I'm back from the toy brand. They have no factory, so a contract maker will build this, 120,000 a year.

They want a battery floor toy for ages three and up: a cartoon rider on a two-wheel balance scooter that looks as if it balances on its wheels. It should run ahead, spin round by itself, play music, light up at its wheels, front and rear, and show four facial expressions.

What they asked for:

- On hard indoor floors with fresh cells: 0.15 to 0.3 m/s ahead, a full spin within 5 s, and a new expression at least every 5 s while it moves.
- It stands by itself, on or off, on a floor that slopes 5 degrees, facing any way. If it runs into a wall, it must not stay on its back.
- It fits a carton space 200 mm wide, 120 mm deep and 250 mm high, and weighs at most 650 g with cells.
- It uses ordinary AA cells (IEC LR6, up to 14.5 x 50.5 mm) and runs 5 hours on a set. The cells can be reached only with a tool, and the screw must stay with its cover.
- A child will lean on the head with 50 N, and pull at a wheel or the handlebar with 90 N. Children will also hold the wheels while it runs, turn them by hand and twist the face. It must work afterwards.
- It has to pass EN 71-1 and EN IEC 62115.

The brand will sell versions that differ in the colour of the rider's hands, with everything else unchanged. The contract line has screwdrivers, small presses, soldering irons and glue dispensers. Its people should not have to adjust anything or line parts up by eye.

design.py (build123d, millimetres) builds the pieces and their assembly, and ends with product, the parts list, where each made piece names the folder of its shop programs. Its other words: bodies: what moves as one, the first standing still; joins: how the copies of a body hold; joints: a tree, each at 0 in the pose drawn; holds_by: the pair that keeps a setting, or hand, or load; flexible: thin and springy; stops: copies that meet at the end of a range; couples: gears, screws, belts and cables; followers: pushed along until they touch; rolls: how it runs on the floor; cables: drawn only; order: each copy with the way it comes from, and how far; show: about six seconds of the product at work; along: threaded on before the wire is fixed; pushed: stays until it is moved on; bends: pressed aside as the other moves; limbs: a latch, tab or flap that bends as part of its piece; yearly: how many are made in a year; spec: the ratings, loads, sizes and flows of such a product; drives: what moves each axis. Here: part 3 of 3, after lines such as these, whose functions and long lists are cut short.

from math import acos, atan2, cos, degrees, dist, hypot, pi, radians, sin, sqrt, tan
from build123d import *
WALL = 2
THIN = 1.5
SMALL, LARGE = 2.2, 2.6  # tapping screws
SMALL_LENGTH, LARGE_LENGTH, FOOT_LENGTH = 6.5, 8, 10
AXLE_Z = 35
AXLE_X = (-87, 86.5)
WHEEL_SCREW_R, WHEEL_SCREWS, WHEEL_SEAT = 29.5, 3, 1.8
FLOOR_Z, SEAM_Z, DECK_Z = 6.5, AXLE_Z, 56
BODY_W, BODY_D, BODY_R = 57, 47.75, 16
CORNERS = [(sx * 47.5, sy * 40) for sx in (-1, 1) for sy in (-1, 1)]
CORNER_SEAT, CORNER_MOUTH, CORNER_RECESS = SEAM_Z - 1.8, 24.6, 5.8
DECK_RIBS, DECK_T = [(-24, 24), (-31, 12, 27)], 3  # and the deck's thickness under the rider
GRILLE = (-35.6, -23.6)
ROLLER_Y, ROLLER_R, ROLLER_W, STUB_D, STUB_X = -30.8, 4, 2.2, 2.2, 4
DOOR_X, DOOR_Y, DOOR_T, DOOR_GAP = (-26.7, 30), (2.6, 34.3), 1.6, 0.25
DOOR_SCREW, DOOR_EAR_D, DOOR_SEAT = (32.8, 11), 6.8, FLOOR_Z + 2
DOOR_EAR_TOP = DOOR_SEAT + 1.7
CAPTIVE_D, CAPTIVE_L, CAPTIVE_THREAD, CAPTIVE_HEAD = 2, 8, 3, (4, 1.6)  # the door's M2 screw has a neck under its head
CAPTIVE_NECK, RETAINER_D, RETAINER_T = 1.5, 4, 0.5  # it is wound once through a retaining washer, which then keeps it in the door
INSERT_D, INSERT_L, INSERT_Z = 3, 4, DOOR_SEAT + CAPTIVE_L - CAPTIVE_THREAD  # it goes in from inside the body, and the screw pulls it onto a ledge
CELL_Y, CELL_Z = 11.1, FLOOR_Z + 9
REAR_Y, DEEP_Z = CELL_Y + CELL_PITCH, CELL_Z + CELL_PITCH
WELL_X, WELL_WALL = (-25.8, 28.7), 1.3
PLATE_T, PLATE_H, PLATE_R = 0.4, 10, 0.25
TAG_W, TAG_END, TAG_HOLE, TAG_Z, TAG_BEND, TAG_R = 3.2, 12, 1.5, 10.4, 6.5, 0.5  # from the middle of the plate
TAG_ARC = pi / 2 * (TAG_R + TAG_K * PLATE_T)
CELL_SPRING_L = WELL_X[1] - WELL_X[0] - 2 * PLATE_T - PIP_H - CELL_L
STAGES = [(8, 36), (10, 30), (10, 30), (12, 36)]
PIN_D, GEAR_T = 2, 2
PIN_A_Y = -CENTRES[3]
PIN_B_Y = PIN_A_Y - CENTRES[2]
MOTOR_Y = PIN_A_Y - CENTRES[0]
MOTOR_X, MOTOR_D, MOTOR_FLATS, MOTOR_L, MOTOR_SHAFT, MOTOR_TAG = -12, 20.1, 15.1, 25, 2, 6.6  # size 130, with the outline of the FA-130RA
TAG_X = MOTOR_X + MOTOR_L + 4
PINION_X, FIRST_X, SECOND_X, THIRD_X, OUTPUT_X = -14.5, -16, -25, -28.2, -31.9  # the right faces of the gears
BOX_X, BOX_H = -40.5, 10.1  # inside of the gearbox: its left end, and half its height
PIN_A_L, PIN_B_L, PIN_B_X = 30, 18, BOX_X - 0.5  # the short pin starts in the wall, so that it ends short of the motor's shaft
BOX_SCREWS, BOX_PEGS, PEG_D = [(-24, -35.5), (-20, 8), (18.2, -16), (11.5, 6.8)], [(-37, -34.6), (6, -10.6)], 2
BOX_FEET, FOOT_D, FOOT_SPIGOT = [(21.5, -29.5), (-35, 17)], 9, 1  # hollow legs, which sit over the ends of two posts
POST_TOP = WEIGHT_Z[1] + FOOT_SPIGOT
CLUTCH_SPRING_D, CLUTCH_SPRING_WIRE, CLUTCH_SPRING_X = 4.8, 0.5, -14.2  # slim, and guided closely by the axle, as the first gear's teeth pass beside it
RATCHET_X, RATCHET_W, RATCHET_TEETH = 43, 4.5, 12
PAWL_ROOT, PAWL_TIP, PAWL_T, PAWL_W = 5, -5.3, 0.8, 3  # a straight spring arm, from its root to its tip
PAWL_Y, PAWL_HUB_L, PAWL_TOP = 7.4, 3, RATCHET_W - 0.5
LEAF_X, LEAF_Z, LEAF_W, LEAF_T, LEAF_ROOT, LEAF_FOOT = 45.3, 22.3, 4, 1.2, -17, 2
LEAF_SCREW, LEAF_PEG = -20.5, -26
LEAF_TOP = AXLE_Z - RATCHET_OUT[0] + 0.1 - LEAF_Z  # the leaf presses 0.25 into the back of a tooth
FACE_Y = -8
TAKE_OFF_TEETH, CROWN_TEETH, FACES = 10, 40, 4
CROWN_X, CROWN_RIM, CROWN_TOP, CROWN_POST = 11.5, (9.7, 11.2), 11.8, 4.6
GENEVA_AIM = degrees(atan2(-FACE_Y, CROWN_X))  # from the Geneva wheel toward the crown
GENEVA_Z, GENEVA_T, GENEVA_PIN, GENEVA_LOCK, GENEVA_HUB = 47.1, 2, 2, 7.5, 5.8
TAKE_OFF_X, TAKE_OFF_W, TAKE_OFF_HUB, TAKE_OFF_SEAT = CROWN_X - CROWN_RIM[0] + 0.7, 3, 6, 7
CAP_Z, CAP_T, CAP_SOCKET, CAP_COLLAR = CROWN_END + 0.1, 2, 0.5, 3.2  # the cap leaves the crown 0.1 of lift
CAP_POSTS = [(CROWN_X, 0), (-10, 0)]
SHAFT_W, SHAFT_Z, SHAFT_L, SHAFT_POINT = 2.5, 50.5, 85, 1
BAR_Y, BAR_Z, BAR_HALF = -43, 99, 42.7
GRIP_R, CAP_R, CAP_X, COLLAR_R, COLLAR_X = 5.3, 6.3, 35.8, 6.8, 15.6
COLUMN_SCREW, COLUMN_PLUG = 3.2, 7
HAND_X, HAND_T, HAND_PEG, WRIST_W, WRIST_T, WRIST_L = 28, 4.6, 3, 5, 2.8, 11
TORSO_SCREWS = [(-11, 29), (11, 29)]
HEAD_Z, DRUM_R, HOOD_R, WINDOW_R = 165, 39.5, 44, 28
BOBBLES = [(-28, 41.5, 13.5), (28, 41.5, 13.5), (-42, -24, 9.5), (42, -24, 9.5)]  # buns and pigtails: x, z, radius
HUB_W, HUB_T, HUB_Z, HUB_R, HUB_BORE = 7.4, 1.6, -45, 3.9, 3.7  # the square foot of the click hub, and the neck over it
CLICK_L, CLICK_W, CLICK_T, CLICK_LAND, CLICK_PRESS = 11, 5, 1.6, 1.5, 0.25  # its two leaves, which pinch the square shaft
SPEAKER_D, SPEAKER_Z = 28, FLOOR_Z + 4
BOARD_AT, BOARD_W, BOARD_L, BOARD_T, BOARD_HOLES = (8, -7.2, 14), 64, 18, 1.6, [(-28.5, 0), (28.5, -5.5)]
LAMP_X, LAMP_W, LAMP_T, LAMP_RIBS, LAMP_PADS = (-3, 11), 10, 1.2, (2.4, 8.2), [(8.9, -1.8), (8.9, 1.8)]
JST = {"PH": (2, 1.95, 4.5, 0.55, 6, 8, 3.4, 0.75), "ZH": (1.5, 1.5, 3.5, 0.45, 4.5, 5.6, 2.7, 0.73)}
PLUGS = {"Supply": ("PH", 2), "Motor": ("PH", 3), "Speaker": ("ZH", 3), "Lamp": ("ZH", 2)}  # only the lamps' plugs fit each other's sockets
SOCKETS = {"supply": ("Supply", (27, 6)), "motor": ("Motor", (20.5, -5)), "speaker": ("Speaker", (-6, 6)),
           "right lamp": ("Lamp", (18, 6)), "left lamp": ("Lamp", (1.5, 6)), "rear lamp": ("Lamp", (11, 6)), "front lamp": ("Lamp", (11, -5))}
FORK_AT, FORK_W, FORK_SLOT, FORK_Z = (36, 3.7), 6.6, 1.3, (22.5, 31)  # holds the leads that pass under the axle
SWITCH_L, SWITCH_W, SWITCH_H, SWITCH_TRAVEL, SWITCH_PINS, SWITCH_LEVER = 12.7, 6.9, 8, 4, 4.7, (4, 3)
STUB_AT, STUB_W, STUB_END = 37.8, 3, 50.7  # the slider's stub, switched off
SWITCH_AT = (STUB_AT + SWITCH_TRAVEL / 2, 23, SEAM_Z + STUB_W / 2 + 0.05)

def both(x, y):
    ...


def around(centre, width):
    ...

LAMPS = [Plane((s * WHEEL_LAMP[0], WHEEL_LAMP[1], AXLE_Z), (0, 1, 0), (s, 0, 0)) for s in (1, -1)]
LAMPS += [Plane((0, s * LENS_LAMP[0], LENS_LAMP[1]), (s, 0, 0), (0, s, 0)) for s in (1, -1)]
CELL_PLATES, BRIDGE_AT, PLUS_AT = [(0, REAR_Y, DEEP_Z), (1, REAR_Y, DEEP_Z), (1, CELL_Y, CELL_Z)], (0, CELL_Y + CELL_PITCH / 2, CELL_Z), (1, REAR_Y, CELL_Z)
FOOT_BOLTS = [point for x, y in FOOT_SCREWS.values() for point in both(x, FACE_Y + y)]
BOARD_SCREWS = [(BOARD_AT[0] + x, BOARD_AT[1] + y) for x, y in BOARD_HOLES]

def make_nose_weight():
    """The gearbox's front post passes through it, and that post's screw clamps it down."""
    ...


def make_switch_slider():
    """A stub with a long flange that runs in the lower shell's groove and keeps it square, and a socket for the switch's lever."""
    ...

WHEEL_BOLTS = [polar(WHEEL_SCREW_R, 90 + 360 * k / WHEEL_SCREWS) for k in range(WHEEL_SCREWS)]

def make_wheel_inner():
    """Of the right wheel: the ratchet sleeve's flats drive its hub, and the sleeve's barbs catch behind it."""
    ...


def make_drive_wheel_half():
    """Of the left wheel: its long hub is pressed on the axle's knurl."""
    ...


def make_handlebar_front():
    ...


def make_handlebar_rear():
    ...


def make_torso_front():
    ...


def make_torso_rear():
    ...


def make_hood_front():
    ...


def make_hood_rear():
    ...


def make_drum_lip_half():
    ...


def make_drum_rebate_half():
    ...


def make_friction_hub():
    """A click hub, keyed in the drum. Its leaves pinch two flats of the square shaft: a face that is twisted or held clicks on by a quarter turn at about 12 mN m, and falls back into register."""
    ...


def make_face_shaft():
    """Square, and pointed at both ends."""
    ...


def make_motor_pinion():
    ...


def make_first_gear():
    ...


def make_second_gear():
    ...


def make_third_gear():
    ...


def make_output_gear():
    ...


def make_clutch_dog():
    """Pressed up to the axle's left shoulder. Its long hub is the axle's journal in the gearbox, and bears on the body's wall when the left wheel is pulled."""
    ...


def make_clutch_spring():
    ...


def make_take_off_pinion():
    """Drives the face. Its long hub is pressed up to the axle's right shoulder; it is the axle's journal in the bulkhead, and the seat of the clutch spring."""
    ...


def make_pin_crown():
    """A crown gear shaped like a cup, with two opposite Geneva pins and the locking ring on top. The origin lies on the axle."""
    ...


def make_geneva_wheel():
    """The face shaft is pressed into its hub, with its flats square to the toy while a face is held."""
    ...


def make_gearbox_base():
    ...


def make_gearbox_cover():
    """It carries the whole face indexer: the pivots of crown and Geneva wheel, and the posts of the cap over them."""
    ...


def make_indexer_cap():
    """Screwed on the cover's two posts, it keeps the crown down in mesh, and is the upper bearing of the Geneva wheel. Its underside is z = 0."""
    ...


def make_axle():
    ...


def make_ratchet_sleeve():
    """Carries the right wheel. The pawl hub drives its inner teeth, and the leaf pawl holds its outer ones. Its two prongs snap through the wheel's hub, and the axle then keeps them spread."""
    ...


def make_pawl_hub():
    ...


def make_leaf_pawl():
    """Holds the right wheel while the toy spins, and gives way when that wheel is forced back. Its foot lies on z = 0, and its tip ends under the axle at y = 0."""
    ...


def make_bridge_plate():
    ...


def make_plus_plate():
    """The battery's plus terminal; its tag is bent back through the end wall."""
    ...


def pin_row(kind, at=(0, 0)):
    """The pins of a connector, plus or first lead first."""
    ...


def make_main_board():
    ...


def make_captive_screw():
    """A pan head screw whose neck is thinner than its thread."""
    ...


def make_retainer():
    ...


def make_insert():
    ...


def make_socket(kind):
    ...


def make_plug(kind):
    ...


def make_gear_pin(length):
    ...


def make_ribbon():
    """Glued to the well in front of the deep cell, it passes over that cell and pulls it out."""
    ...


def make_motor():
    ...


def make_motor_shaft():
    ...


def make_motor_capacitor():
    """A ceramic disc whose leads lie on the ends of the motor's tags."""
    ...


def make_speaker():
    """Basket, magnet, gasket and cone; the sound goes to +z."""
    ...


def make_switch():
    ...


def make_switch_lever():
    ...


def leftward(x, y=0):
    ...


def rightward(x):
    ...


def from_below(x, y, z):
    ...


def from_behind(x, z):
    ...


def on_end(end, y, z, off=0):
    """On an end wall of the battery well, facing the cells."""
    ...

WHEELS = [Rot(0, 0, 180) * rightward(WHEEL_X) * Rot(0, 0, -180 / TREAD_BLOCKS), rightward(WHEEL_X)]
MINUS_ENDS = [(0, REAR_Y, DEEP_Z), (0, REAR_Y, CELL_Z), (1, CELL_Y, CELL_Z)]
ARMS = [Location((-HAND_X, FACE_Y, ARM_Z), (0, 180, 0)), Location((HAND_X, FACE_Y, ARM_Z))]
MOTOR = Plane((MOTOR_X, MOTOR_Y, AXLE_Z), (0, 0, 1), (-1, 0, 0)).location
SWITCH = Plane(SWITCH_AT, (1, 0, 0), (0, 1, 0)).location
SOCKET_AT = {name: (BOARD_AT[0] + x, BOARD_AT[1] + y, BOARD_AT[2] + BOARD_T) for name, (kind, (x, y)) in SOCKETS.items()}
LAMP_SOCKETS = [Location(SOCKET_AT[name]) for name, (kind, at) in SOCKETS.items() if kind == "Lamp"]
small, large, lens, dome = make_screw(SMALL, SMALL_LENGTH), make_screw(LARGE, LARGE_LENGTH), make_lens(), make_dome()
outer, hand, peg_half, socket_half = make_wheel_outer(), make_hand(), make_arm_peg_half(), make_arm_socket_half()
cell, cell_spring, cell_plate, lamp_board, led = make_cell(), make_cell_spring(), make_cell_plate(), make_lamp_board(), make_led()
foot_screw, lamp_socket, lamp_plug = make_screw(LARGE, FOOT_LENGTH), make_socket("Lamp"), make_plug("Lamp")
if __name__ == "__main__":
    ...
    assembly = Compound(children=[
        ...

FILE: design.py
        Location((STUB_AT, 0, SWITCH_AT[2])) * make_switch_slider(),  # Switch slider-1
        Location() * make_nose_weight(),  # Nose weight-1
        WHEELS[0] * make_drive_wheel_half(),  # Drive wheel half-1
        WHEELS[1] * make_wheel_inner(),  # Inner wheel half-1
        *[place * outer for place in WHEELS],  # Outer wheel half
        *[place * dome for place in WHEELS],  # Dome
        Location((0, BAR_Y, DECK_Z)) * make_handlebar_front(),  # Handlebar front-1
        Location((0, BAR_Y, DECK_Z)) * make_handlebar_rear(),  # Handlebar rear-1
        *[Location((x, y, BAR_Z + GRIP_R)) * hand for x, y in both(HAND_X, BAR_Y)],  # Scalloped hand
        *[place * peg_half for place in ARMS],  # Arm peg half
        *[place * socket_half for place in ARMS],  # Arm socket half
        Location((0, FACE_Y, DECK_Z)) * make_torso_front(),  # Torso front-1
        Location((0, FACE_Y, DECK_Z)) * make_torso_rear(),  # Torso rear-1
        Location((0, FACE_Y, HEAD_Z)) * make_hood_front(),  # Hood front-1
        Location((0, FACE_Y, HEAD_Z)) * make_hood_rear(),  # Hood rear-1
        Location((0, FACE_Y, HEAD_Z), (0, 0, 45)) * make_drum_lip_half(),  # Face drum lip half-1
        Location((0, FACE_Y, HEAD_Z), (0, 0, 225)) * make_drum_rebate_half(),  # Face drum rebate half-1
        Location((0, FACE_Y, HEAD_Z + HUB_Z)) * make_friction_hub(),  # Friction hub-1
        Location((0, FACE_Y, SHAFT_Z)) * make_face_shaft(),  # Face shaft-1
        Location((0, FACE_Y, GENEVA_Z), (0, 0, GENEVA_AIM)) * make_geneva_wheel(),  # Geneva wheel-1
        Location((CROWN_X, 0, AXLE_Z), (0, 0, GENEVA_AIM)) * make_pin_crown(),  # Pin crown gear-1
        Location((0, 0, AXLE_Z + CAP_Z)) * make_indexer_cap(),  # Indexer cap-1
        Location((0, 0, AXLE_Z)) * make_gearbox_base(),  # Gearbox base-1
        Location((0, 0, AXLE_Z)) * make_gearbox_cover(),  # Gearbox cover-1
        MOTOR * make_motor(),  # Motor-1
        MOTOR * make_motor_shaft(),  # Motor shaft-1
        Plane((TAG_X, MOTOR_Y, AXLE_Z), (0, 0, 1), (1, 0, 0)).location * make_motor_capacitor(),  # Motor capacitor-1
        leftward(PINION_X, MOTOR_Y) * make_motor_pinion(),  # Motor pinion-1
        leftward(FIRST_X, PIN_A_Y) * make_first_gear(),  # First gear-1
        leftward(SECOND_X, PIN_B_Y) * make_second_gear(),  # Second gear-1
        leftward(THIRD_X, PIN_A_Y) * make_third_gear(),  # Third gear-1
        leftward(OUTPUT_X) * make_output_gear(),  # Output gear-1
        leftward(BOX_X + 0.2 + PIN_A_L, PIN_A_Y) * make_gear_pin(PIN_A_L),  # Long gear pin-1
        leftward(PIN_B_X + 0.2 + PIN_B_L, PIN_B_Y) * make_gear_pin(PIN_B_L),  # Short gear pin-1
        leftward(AXLE_X[1]) * make_axle(),  # Axle-1
        leftward(OUTPUT_X) * make_clutch_dog(),  # Clutch dog-1
        leftward(CLUTCH_SPRING_X) * make_clutch_spring(),  # Clutch spring-1
        leftward(TAKE_OFF_X) * make_take_off_pinion(),  # Take-off pinion-1
        rightward(RATCHET_X) * make_pawl_hub(),  # Pawl hub-1
        rightward(RATCHET_X) * make_ratchet_sleeve(),  # Ratchet sleeve-1
        Location((LEAF_X, 0, LEAF_Z)) * make_leaf_pawl(),  # Leaf pawl-1
        *[on_end(*end, PLATE_T + CELL_SPRING_L) * cell for end in MINUS_ENDS],  # Cell
        *[on_end(*end, PLATE_T) * cell_spring for end in MINUS_ENDS],  # Cell spring
        *[on_end(*at) * cell_plate for at in CELL_PLATES],  # Cell plate
        on_end(*BRIDGE_AT) * make_bridge_plate(),  # Bridge plate-1
        on_end(*PLUS_AT) * make_plus_plate(),  # Plus plate-1
        Location() * make_ribbon(),  # Pull ribbon-1
        Location(BOARD_AT) * make_main_board(),  # Main board-1
        Location(SOCKET_AT["supply"]) * make_socket("Supply"),  # Supply socket-1
        Location(SOCKET_AT["supply"]) * make_plug("Supply"),  # Supply plug-1
        Location(SOCKET_AT["motor"]) * make_socket("Motor"),  # Motor socket-1
        Location(SOCKET_AT["motor"]) * make_plug("Motor"),  # Motor plug-1
        Location(SOCKET_AT["speaker"]) * make_socket("Speaker"),  # Speaker socket-1
        Location(SOCKET_AT["speaker"]) * make_plug("Speaker"),  # Speaker plug-1
        *[place * lamp_socket for place in LAMP_SOCKETS],  # Lamp socket
        *[place * lamp_plug for place in LAMP_SOCKETS],  # Lamp plug
        *[lamp.offset(-LAMP_T).location * lamp_board for lamp in LAMPS],  # Lamp board
        *[lamp.location * led for lamp in LAMPS],  # Lamp
        from_below(*GRILLE, SPEAKER_Z) * make_speaker(),  # Speaker-1
        SWITCH * make_switch(),  # Switch-1
        SWITCH * make_switch_lever(),  # Switch lever-1
        *[from_below(x, y, CORNER_SEAT) * large for x, y in CORNERS],  # Corner screw
        from_below(*DOOR_SCREW, DOOR_SEAT) * make_captive_screw(),  # Door screw-1
        Location((*DOOR_SCREW, DOOR_EAR_TOP)) * make_retainer(),  # Retaining washer-1
        Location((*DOOR_SCREW, INSERT_Z + INSERT_L)) * make_insert(),  # Door insert-1
        *[place * from_below(x, y, -WHEEL_SEAT) * small for place in WHEELS for x, y in WHEEL_BOLTS],  # Wheel screw
        *[Location((x, y, AXLE_Z + THIN)) * small for x, y in BOX_SCREWS],  # Gearbox screw
        *[Location((x, y, AXLE_Z + CAP_Z + CAP_T)) * small for x, y in CAP_POSTS],  # Cap screw
        *[Location((x, y, POST_TOP + THIN)) * large for x, y in BOX_FEET],  # Mounting screw
        *[Location((x, y, BOARD_AT[2] + BOARD_T)) * small for x, y in BOARD_SCREWS],  # Board screw
        Location((LEAF_X, LEAF_SCREW, LEAF_Z + LEAF_TOP)) * small,  # Pawl screw-1
        *[from_below(x, y, DECK_Z - DECK_T) * foot_screw for x, y in FOOT_BOLTS],  # Foot screw
        *[from_below(x, y, DECK_Z - WALL) * large for x, y in both(COLUMN_SCREW, BAR_Y)],  # Column screw
        *[from_behind(x, DECK_Z + z) * large for x, z in TORSO_SCREWS],  # Torso screw
        *[from_behind(x, HEAD_Z + z) * large for x, z, size in BOBBLES],  # Hood screw
    ])

PINK, PALE, FLESH, ORANGE = "#ee6fb0 plastic", "#f7a8d0 plastic", "#f8d2b4 plastic", "#f7941e plastic"
X, Y, Z, BACK_X, BACK_Y, BACK_Z = [1, 0, 0], [0, 1, 0], [0, 0, 1], [-1, 0, 0], [0, -1, 0], [0, 0, -1]


def made(name, material, finish, **more):
    return {name: {"folder": name.lower().replace(" ", "_").replace("-", "_"), "material": material, "finish": finish, **more}}


def copies(name, *numbers):
    return [f"{name}-{k}" for k in numbers]


def put(names, way=None, travel=20, **more):
    return {"put": [names] if isinstance(names, str) else names, **({"from": way, "travel": travel} if way else {}), **more}


def wire(d, colour, start, *via, end):
    """A lead in the body; start and end are a point and a direction."""
    points = [start[0], *via, end[0]]
    ways = [start[1], *[list(((Vector(c) - Vector(b)).normalized() + (Vector(b) - Vector(a)).normalized()).normalized()) for a, b, c in zip(points, points[1:], points[2:])], end[1]]
    return {"d": d, "finish": f"{colour} plastic", "through": [["body", list(p), w] for p, w in zip(points, ways)]}


def plug(name, k):
    """Where a plug's first or last lead leaves it."""
    kind, (x, y, z) = SOCKETS[name][0], SOCKET_AT[name]
    return (*pin_row(kind, (x, y))[-k], z + JST[PLUGS[kind][0]][5]), Z


def lamp_pad(n, k):
    return tuple(LAMPS[n].from_local_coords((*LAMP_PADS[k], -LAMP_T))), list(LAMPS[n].z_dir)


def pawl(name, side):
    """A spring arm of the pawl hub."""
    root = PAWL_ROOT - 0.7
    xs, ys = sorted([side * (PAWL_TIP - 1), side * root]), sorted([side * (PAWL_Y - 2.55), side * (PAWL_Y + 1)])
    return {"name": name, "of": "Pawl hub-1", "box": [[xs[0], ys[0], 0], [xs[1], ys[1], RATCHET_W]],
            "at": [RATCHET_X + PAWL_TOP - PAWL_W / 2, side * root, AXLE_Z + side * (PAWL_Y - 2)], "axis": X, "range": [-1, 6]}


def click_leaf(name, side):
    """A leaf of the click hub."""
    return {"name": name, "of": "Friction hub-1", "box": [[min(side * 0.1, side * HUB_W), -HUB_W, HUB_T + 0.1], [max(side * 0.1, side * HUB_W), HUB_W, HUB_T + CLICK_L + 1]],
            "at": [side * (HUB_BORE + CLICK_T) / 2, FACE_Y, HEAD_Z + HUB_Z + HUB_T + 0.1], "axis": [0, side, 0], "range": [-0.5, 6]}


def wheel_steps(n, inner, inward):
    """A wheel is finished on the bench, with its outer face down."""
    return [put(f"Outer wheel half-{n}"), put(f"Dome-{n}", inward, 30), put(inner, inward, 15), put(copies("Wheel screw", 3 * n - 2, 3 * n - 1, 3 * n), inward, 12)]


def tag(n):
    """The hole in a cell plate's solder tag."""
    return tuple((on_end(*CELL_PLATES[n]) * Pos(0, TAG_Z, PLATE_T)).position)


def fork(n):
    """The way of the nth lead through the fork."""
    return [(FORK_AT[0], y, FORK_Z[0] + 0.8 + 1.25 * n) for y in around(FORK_AT[1], 2.4)]


RATIO = [-b / a for a, b in STAGES]
WHEEL_SPEED = 395  # degrees a second, unloaded: 8000 rpm over 121.5
COLOURS = ("red", "black")

SOCKET_COPIES, PLUG_COPIES = ([f"Motor {part}-1", f"Supply {part}-1", f"Speaker {part}-1", *copies(f"Lamp {part}", 1, 2, 3, 4)] for part in ("socket", "plug"))

product = {
    "name": "Balancing toy car with four expressions",
    "yearly": 120000,
    "pieces": {
        **made("Lower shell", "ABS", PINK), **made("Upper shell", "ABS", PINK), **made("Battery door", "ABS", PINK),
        **made("Lens", "PC", "clear"), **made("Roller", "acetal (POM)", PINK), **made("Switch slider", "ABS", "#b02860 plastic"),
        **made("Nose weight", "mild steel S235", "zinc steel"), **made("Indexer cap", "ABS", "#e8e4d8 plastic"),
        **made("Drive wheel half", "ABS", PINK), **made("Inner wheel half", "ABS", PINK), **made("Outer wheel half", "ABS", PINK), **made("Dome", "PC", "clear"),
        **made("Handlebar front", "ABS", PINK), **made("Handlebar rear", "ABS", PINK), **made("Scalloped hand", "ABS", ORANGE),
        **made("Arm peg half", "ABS", PALE), **made("Arm socket half", "ABS", PALE), **made("Torso front", "ABS", PALE), **made("Torso rear", "ABS", PALE),
        **made("Hood front", "ABS", PINK), **made("Hood rear", "ABS", PINK),
        **made("Face drum lip half", "ABS", FLESH), **made("Face drum rebate half", "ABS", FLESH),
        **made("Friction hub", "acetal (POM)", "white plastic", flexible=True), **made("Face shaft", "cold-heading steel C10C", "zinc steel"),
        **made("Geneva wheel", "PA6", "white plastic"), **made("Pin crown gear", "acetal (POM)", "white plastic"),
        **made("Gearbox base", "ABS", "#e8e4d8 plastic"), **made("Gearbox cover", "ABS", "#e8e4d8 plastic"),
        **made("Motor pinion", "PA6", "white plastic"), **made("First gear", "acetal (POM)", "white plastic"), **made("Second gear", "PA6", "white plastic"),
        **made("Third gear", "acetal (POM)", "white plastic"), **made("Output gear", "PA6", "white plastic"), **made("Take-off pinion", "PA6", "white plastic"),
        **made("Axle", "bolt steel 23MnB4", "nickel"), **made("Clutch dog", "acetal (POM)", "white plastic"), **made("Clutch spring", "stainless steel 304", "steel"),
        **made("Pawl hub", "acetal (POM)", "white plastic"), **made("Ratchet sleeve", "PA6", "black plastic"), **made("Leaf pawl", "acetal (POM)", "white plastic", flexible=True),
        **made("Cell plate", "steel DC01", "nickel"), **made("Bridge plate", "steel DC01", "nickel"), **made("Plus plate", "steel DC01", "nickel"), **made("Cell spring", "spring steel", "nickel"),
        **made("Main board", "FR4", "green"), **made("Lamp board", "FR4", "green"),
        "Motor": {"bought": "small brushed DC motor 130, knurled shaft, 4.5 V, 8000 rpm, 0.7 A stall", "material": "steel", "finish": "zinc steel", "grams": 16},
        "Motor shaft": {"bought": "small brushed DC motor 130, knurled shaft, 4.5 V, 8000 rpm, 0.7 A stall", "material": "steel", "finish": "steel", "grams": 0.9},
        "Motor capacitor": {"bought": "ceramic disc capacitor 100 nF 50 V", "material": "ceramic", "finish": "#c87830 plastic", "grams": 0.1},
        "Speaker": {"bought": "toy speaker with Mylar cone, 28 mm, 8 ohm 0.5 W", "material": "steel", "finish": "blackened steel", "grams": 5.5},
        "Switch": {"bought": "slide switch SPDT, 12.7 x 6.9, 4 mm travel, lever 4, 3 A", "material": "steel", "finish": "zinc steel", "grams": 1.5},
        "Switch lever": {"bought": "slide switch SPDT, 12.7 x 6.9, 4 mm travel, lever 4, 3 A", "material": "acetal (POM)", "finish": "black plastic", "grams": 0.3},
        "Lamp": {"bought": "LED 3 mm, self-cycling RGB, 20 mA", "material": "epoxy", "finish": "clear", "grams": 0.1},
        "Cell": {"bought": "CELL AA", "grams": 23},
        "Pull ribbon": {"bought": "satin ribbon 6 mm", "material": "fabric", "finish": "red fabric", "grams": 0.03},
        **{f"{kind} {part}": {"bought": f"JST {series} {part}, {count} poles, keyed", "material": "PA6", "finish": "white plastic", "grams": 0.1}
           for kind, (series, count) in PLUGS.items() for part in ("socket", "plug")},
        "Door screw": {"bought": f"captive pan head screw M{CAPTIVE_D} x {CAPTIVE_L} with a waisted shank, cross recess", "material": "steel", "finish": "zinc steel", "grams": 0.25,
                       "threads": [{"male": True, "d": CAPTIVE_D, "pitch": 0.4, "from": [0, 0, CAPTIVE_THREAD - CAPTIVE_L], "to": [0, 0, -CAPTIVE_L]}]},
        "Retaining washer": {"bought": f"nylon retaining washer for captive screws M{CAPTIVE_D}, {RETAINER_D} x {RETAINER_T}", "material": "PA6", "finish": "white plastic", "grams": 0.01, "flexible": True},
        "Door insert": {"bought": f"INSERT M{CAPTIVE_D}x{INSERT_L}"},
        "Long gear pin": {"bought": f"ISO2338 {PIN_D}x{PIN_A_L}"},
        "Short gear pin": {"bought": f"ISO2338 {PIN_D}x{PIN_B_L}"},
        **{f"{name} screw": {"bought": f"TAPPING {SMALL}x{SMALL_LENGTH}"} for name in ("Wheel", "Gearbox", "Cap", "Board", "Pawl")},
        **{f"{name} screw": {"bought": f"TAPPING {LARGE}x{LARGE_LENGTH}"} for name in ("Corner", "Mounting", "Column", "Torso", "Hood")},
        "Foot screw": {"bought": f"TAPPING {LARGE}x{FOOT_LENGTH}"},
    },
    "bodies": {
        "body": ["Lower shell-1"],
        # The output gear is loose on the axle, and turns with it only until it rides over the dog
        "left wheel": ["Axle-1", "Clutch dog-1", "Output gear-1", "Clutch spring-1", "Take-off pinion-1", "Pawl hub-1", "Drive wheel half-1", "Outer wheel half-1", "Dome-1", *copies("Wheel screw", 1, 2, 3)],
        "right wheel": ["Ratchet sleeve-1", "Inner wheel half-1", "Outer wheel half-2", "Dome-2", *copies("Wheel screw", 4, 5, 6)],
        "roller": ["Roller-1"],
        "third gear": ["Third gear-1"], "second gear": ["Second gear-1"], "first gear": ["First gear-1"], "rotor": ["Motor shaft-1", "Motor pinion-1"],
        "crown": ["Pin crown gear-1"],
        "face": ["Geneva wheel-1", "Face shaft-1"],
        "drum": ["Friction hub-1", "Face drum lip half-1", "Face drum rebate half-1"],
        "switch": ["Switch lever-1", "Switch slider-1"],
    },
    "joins": [
        ["Motor pinion-1", "Motor shaft-1", "press"], ["Motor capacitor-1", "Motor-1", "solder"],
        *[[name, "Axle-1", "press"] for name in ("Clutch dog-1", "Take-off pinion-1", "Pawl hub-1", "Drive wheel half-1")],
        ["Inner wheel half-1", "Ratchet sleeve-1", "snap"], ["Door insert-1", "Lower shell-1", "press"], ["Retaining washer-1", "Battery door-1", "press"],
        # Two light fits on flats; each piece is shut in, and still works if its fit comes out loose
        ["Geneva wheel-1", "Face shaft-1", "press"], ["Switch slider-1", "Switch lever-1", "press"],
        *[join for socket, plug in zip(SOCKET_COPIES, PLUG_COPIES) for join in ([socket, "Main board-1", "solder"], [plug, socket, "press"])],
        ["Face drum lip half-1", "Face drum rebate half-1", "glue"], ["Handlebar front-1", "Handlebar rear-1", "glue"],
        *[join for k in (1, 2) for join in ([f"Arm peg half-{k}", f"Arm socket half-{k}", "glue"], [f"Scalloped hand-{k}", f"Arm socket half-{k}", "glue"], [f"Scalloped hand-{k}", "Handlebar rear-1", "glue"])],
        *[[name, "Lower shell-1", "press"] for name in (*copies("Cell plate", 1, 2, 3), "Bridge plate-1", "Plus plate-1")],  # their barbs bite into the slots
        ["Cell spring-1", "Cell plate-1", "solder"], ["Cell spring-2", "Bridge plate-1", "solder"], ["Cell spring-3", "Cell plate-3", "solder"],
        *[join for k in (1, 2, 3, 4) for join in ([f"Lamp-{k}", f"Lamp board-{k}", "solder"], [f"Lamp board-{k}", "Lower shell-1", "glue"])],
        ["Speaker-1", "Lower shell-1", "glue"], ["Pull ribbon-1", "Lower shell-1", "glue"], ["Battery door-1", "Lower shell-1", "snap"],
    ],
    "joints": [
        {"name": "left wheel", "type": "hinge", "on": "body", "moves": "left wheel", "at": [0, 0, AXLE_Z], "axis": X},
        {"name": "right wheel", "type": "hinge", "on": "body", "moves": "right wheel", "at": [BODY_W, 0, AXLE_Z], "axis": X},
        {"name": "roller", "type": "hinge", "on": "body", "moves": "roller", "at": [0, ROLLER_Y, ROLLER_R], "axis": X},
        {"name": "third gear", "type": "hinge", "on": "body", "moves": "third gear", "at": [THIRD_X, PIN_A_Y, AXLE_Z], "axis": X},
        {"name": "second gear", "type": "hinge", "on": "body", "moves": "second gear", "at": [SECOND_X, PIN_B_Y, AXLE_Z], "axis": X},
        {"name": "first gear", "type": "hinge", "on": "body", "moves": "first gear", "at": [FIRST_X, PIN_A_Y, AXLE_Z], "axis": X},
        {"name": "rotor", "type": "hinge", "on": "body", "moves": "rotor", "at": [MOTOR_X, MOTOR_Y, AXLE_Z], "axis": X},
        {"name": "crown", "type": "hinge", "on": "body", "moves": "crown", "at": [CROWN_X, 0, GENEVA_Z], "axis": Z},
        {"name": "face", "type": "hinge", "on": "body", "moves": "face", "at": [0, FACE_Y, HEAD_Z], "axis": Z},
        {"name": "face click", "type": "hinge", "on": "face", "moves": "drum", "at": [0, FACE_Y, HEAD_Z + HUB_Z], "axis": Z, "holds_by": ["Friction hub-1", "Face shaft-1"]},
        {"name": "switch", "type": "slide", "on": "body", "moves": "switch", "at": list(SWITCH_AT), "axis": X, "range": [0, SWITCH_TRAVEL], "holds_by": ["Switch lever-1", "Switch-1"]},
    ],
    "stops": [{"joint": "switch", "at": at, "between": ["Switch lever-1", "Switch-1"]} for at in (0, SWITCH_TRAVEL)],
    "couples": [
        {"follows": "third gear", "drive": "left wheel", "ratio": RATIO[3], "between": ["Third gear-1", "Output gear-1"]},
        {"follows": "second gear", "drive": "third gear", "ratio": RATIO[2], "between": ["Second gear-1", "Third gear-1"]},
        {"follows": "first gear", "drive": "second gear", "ratio": RATIO[1], "between": ["First gear-1", "Second gear-1"]},
        {"follows": "rotor", "drive": "first gear", "ratio": RATIO[0], "between": ["Motor pinion-1", "First gear-1"]},
        {"follows": "crown", "drive": "left wheel", "ratio": TAKE_OFF_TEETH / CROWN_TEETH, "between": ["Pin crown gear-1", "Take-off pinion-1"]},
    ],
    "limbs": [
        pawl("upper pawl", 1), pawl("lower pawl", -1), click_leaf("right leaf", 1), click_leaf("left leaf", -1),
        {"name": "holding pawl", "of": "Leaf pawl-1", "box": [[-LEAF_W, LEAF_ROOT + 0.1, 0], [LEAF_W, 1, LEAF_TOP + 1]],
         "at": [LEAF_X, LEAF_ROOT + 0.1, LEAF_Z + LEAF_TOP - LEAF_T / 2], "axis": BACK_X, "range": [-0.5, 4.5]},
    ],
    "bends": [["right leaf", "Face shaft-1"], ["left leaf", "Face shaft-1"], ["holding pawl", "Ratchet sleeve-1"]],
    "followers": [
        {"joint": "face", "between": ["Geneva wheel-1", "Pin crown gear-1"], "pushed": True},
        *[{"joint": name, "between": [name, "Ratchet sleeve-1"], "toward": -1} for name in ("upper pawl", "lower pawl", "holding pawl")],
        *[{"joint": name, "between": [name, "Face shaft-1"], "toward": -1} for name in ("right leaf", "left leaf")],
    ],
    # One motor turns the axle: 0.45 mN m running and 3 mN m stalled, times 121.5 and 0.65; the slip clutch lets 45 to 60 mN m through.
    "drives": [{"joint": "left wheel", "by": ["Motor-1", "Motor shaft-1"], "rated": 0.035, "peak": 0.045, "speed": WHEEL_SPEED}],
    # The weight lies 6.3 mm ahead of the axle and 53 mm high: it takes 35 mN m, the drive's whole rating, or a slope of 7 degrees to lift the roller.
    # Thrown back by a wall or a hand, the toy meets the floor with its tail at 11 degrees; its weight would pass the axle only at 20, so it drops back onto the roller
    "rolls": {"along": BACK_Y, "wheels": [["left wheel", "Drive wheel half-1", "Outer wheel half-1"], ["right wheel", "Inner wheel half-1", "Outer wheel half-2"], ["roller", "Roller-1"]]},
    # Supply: three AA cells, 4.5 V, 0.3 A running and 1.1 A at most, through the 3 A slide switch, which is the stop and cuts everything, plug J1 (2 A) and a 0.75 A resettable fuse.
    # Motor: bridge Q3 to Q6, 4 A, each gate on a pin of its own, so that no leg conducts through; 26 AWG leads from plug J2 (2 A). Speaker: transistor Q1, from plug J3.
    # Four lamps: fed steadily, as each runs through its own colours; 19 mA each at most, 28 AWG leads from plugs J4 to J7.
    # The voice chip U1, on a filtered rail of its own, ramps the motor up and down, and lets it coast before each reversal.
    # There is no brake, encoder or sensor, and no lead crosses a joint. The blue lead puts the deep cell in series with the front one.
    # Motor, speaker, lamps and switch come with their leads and plugs on; only the four ends on the cell contacts are soldered in the body.
    "cables": [
        wire(1.2, "red", ((WELL_X[1] + TAG_Z + TAG_R - TAG_BEND - TAG_ARC, REAR_Y, CELL_Z + TAG_BEND + TAG_R + PLATE_T), Z), (33.2, 22, 29), (34, 15, 33), (38, 14, 36), end=((SWITCH_AT[0], SWITCH_AT[1] - 3.2, SWITCH_AT[2]), Y)),
        wire(1.2, "red", plug("supply", 0), *fork(4), (40, 12, 29), (44, 15, 34), end=((SWITCH_AT[0] + SWITCH_PINS, SWITCH_AT[1] - 3.2, SWITCH_AT[2]), Y)),
        wire(1.2, "black", plug("supply", 1), *fork(5), (34, 11, 33), (31, 16, 39), (22, 21, 42.5), (-10, 25, 41), end=(tag(0), BACK_X)),
        wire(1.2, "blue", (tag(1), BACK_X), (23, 22, 40), (21, 15, 35), (22.5, 12, 28.5), end=(tag(2), X)),
        wire(1.2, "red", plug("motor", 0), (25, -17, 28.4), (20.5, -22.5, 28.4), end=((TAG_X, MOTOR_Y - 0.7, AXLE_Z - MOTOR_TAG), BACK_X)),
        wire(1.2, "black", plug("motor", 1), (29, -17, 34), (23, -22.5, 41), end=((TAG_X, MOTOR_Y - 0.7, AXLE_Z + MOTOR_TAG), BACK_X)),
        *[wire(0.9, "yellow", plug("speaker", k), (-3 + k, -4 - 1.5 * k, 25), (-11, -6 - 1.5 * k, 21.5), (-26, -10 - 1.5 * k, 18), end=((GRILLE[0] + 1.4 - 2.8 * k, GRILLE[1] + 9.6 - 1.4 * k, SPEAKER_Z + 4.2), BACK_X)) for k in (0, 1)],
        *[wire(0.9, COLOURS[k], plug("right lamp", k), (31, -0.5 + k, 26 + k), *fork(k), (39.5, 12, 25 + 2 * k), (45, 16.5 + k, 29.5 + 2 * k) if not k else (42, 15.5, 38), end=lamp_pad(0, k)) for k in (0, 1)],
        *[wire(0.9, COLOURS[k], plug("left lamp", k), (4, -1 + 1.2 * k, 26.5), (-11, -1 + 1.2 * k, 21.5), (-35, 3 + 1.2 * k, 20), (-45 + k, 9, 24), (-46 + k, 14, 34 - 3 * k), end=lamp_pad(1, k)) for k in (0, 1)],
        *[wire(0.9, COLOURS[k], plug("rear lamp", k), (25, -3.5 - k, 27 + k), (33, -2 - k, 27 + k), *fork(2 + k), (33.5, 14 + k, 33), (27, 22 + k, 44 + k), (16, 31, 44 + k), (9.5 + 1.5 * k, 35.5, 39), (9 + 1.3 * k, 35.8, 32.3 - 3.6 * k), end=lamp_pad(2, k)) for k in (0, 1)],
        *[wire(0.9, COLOURS[k], plug("front lamp", k), (25, -15.5 - k, 25.5), (31 + k, -25, 24.5), (27 + k, -35.5 - k, 25), (14, -35.3, 26.5 + 2 * k), (0, -34.5, 27 + 3 * k), end=lamp_pad(3, k)) for k in (0, 1)],
    ],
    "order": [
        put("Lower shell-1"), put("Door insert-1", Z, 30),
        {"group": "deep contact", "steps": [put("Cell plate-1"), put("Cell spring-1", X)]}, put(["@deep contact", "Cell plate-2", "Pull ribbon-1"], BACK_Z, 45),
        {"group": "bridge", "steps": [put("Bridge plate-1"), put("Cell spring-2", X)]}, put("@bridge", BACK_Z, 25),
        {"group": "front contact", "steps": [put("Cell plate-3"), put("Cell spring-3", BACK_X)]}, put(["@front contact", "Plus plate-1"], BACK_Z, 30),
        put("Roller-1", BACK_Z, 10),
        {"group": "board", "steps": [put("Main board-1"), put(SOCKET_COPIES, Z, 8)]},
        put(["Nose weight-1", "Speaker-1", "Leaf pawl-1"], Z, 35), put("@board", Z, 35), put([*copies("Board screw", 1, 2), "Pawl screw-1"], Z, 30),
        put(copies("Lens", 1, 2), Z, 20),
        *[{"group": f"lamp {k}", "steps": [put(f"Lamp board-{k}"), put(f"Lamp-{k}", list(lamp.z_dir), 8)]} for k, lamp in enumerate(LAMPS, 1)],
        *[put(f"@lamp {k}", Z) for k in (1, 2, 3, 4)],
        {"group": "switch", "steps": [put(["Switch-1", "Switch lever-1"]), put("Switch slider-1", Y, 10)]}, put("@switch", Z),
        put(PLUG_COPIES[1:], Z, 25),
        {"group": "axle", "steps": [put("Axle-1"), put("Output gear-1", BACK_X, 60), put("Clutch dog-1", BACK_X, 60), put("Clutch spring-1", X, 125), put("Take-off pinion-1", X, 105), put("Pawl hub-1", X, 50)]},
        {"group": "long pin", "steps": [put("Long gear pin-1"), put("First gear-1", X, 25), put("Third gear-1", BACK_X, 20)]},
        {"group": "short pin", "steps": [put("Short gear pin-1"), put("Second gear-1", X, 20)]},
        {"group": "motor", "steps": [put(["Motor-1", "Motor shaft-1"]), put("Motor pinion-1", BACK_X, 10), put("Motor capacitor-1", X, 10)]},
        {"group": "left wheel", "steps": wheel_steps(1, "Drive wheel half-1", X)},
        {"group": "right wheel", "steps": [*wheel_steps(2, "Inner wheel half-1", BACK_X), put("Ratchet sleeve-1", BACK_X, 15)]},
        {"group": "face shaft", "steps": [put("Geneva wheel-1"), put("Face shaft-1", Z, 8)]},
        {"group": "drive", "steps": [
            put("Gearbox base-1"), *[put(f"@{name}", Z, 25) for name in ("long pin", "short pin", "axle", "motor")],  # the free gears roll into mesh as each shaft goes down
            put("Gearbox cover-1", Z, 25), put(copies("Gearbox screw", 1, 2, 3, 4), Z), put("@left wheel", BACK_X, 30), put("@right wheel", X, 45),
            put("Pin crown gear-1", Z), put("@face shaft", Z, 10), put("Indexer cap-1", Z, 90), put(copies("Cap screw", 1, 2), Z)]},
        put("@drive", Z, 45), put(copies("Mounting screw", 1, 2), Z, 25), put(PLUG_COPIES[0], Z, 25),
        {"group": "drum", "steps": [put("Face drum lip half-1"), *[put(name, [-sqrt(0.5), sqrt(0.5), 0], 12) for name in ("Friction hub-1", "Face drum rebate half-1")]]},
        *[{"group": f"arm {k}", "steps": [put(f"Arm socket half-{k}"), put(f"Scalloped hand-{k}", way, 10), put(f"Arm peg half-{k}", way, 10)]} for k, way in ((1, BACK_Z), (2, Z))],
        {"group": "rider", "steps": [
            put("Torso rear-1"), put("@drum", BACK_Y, 30), put("@arm 1", BACK_Y), put("@arm 2", BACK_Y), put("Torso front-1", BACK_Y, 45), put(copies("Torso screw", 1, 2), Y, 35),
            put("Hood front-1", BACK_Y, 45), put("Hood rear-1", Y, 45), put(copies("Hood screw", 1, 2, 3, 4), Y, 25)]},
        {"group": "handlebar", "steps": [put("Handlebar rear-1"), put("Handlebar front-1", BACK_Y, 10)]},
        {"group": "top", "steps": [put("Upper shell-1"), put("@handlebar", Z, 10), put("@rider", Z, 15), put([*copies("Foot screw", 1, 2, 3, 4), *copies("Column screw", 1, 2)], BACK_Z, 30)]},
        put("@top", Z, 105), put(copies("Corner screw", 1, 2, 3, 4), BACK_Z, 35),  # two funnels lead the shaft into the click hub, which takes it at any angle
        put("Cell-1", BACK_Z, 40), put(copies("Cell", 2, 3), BACK_Z, 25),  # each goes in tilted, minus end first, and presses its spring back
        {"group": "door", "steps": [put("Battery door-1"), put("Retaining washer-1", Z, 8)]},
        put("@door", turn={"at": [DOOR_X[0], 0, FLOOR_Z + WALL], "axis": Y, "angle": 15}, path=[[2.8, 0, -1], [0, 0, -15]]), put("Door screw-1", BACK_Z, 12),
    ],
    "show": [
        {"move": {"switch": SWITCH_TRAVEL}, "seconds": 0.4},
        {"light": True, "seconds": 0.4},
        {"move": {"roll": 1445}, "seconds": 6, "steady": True},
    ],
    "spec": {"size": [180, 110, 220], "grams": 515, "volts": 4.5, "watts": 1.4, "run_hours": 5,
             # A child leans on the hood, and pulls at a wheel and at the handlebar as in a toy's tension test
             "loads": [{"on": "Hood rear-1", "newtons": 50, "way": BACK_Z}, {"on": "Outer wheel half-1", "newtons": 90, "way": BACK_X}, {"on": "Handlebar front-1", "newtons": 90, "way": Z}]},
}
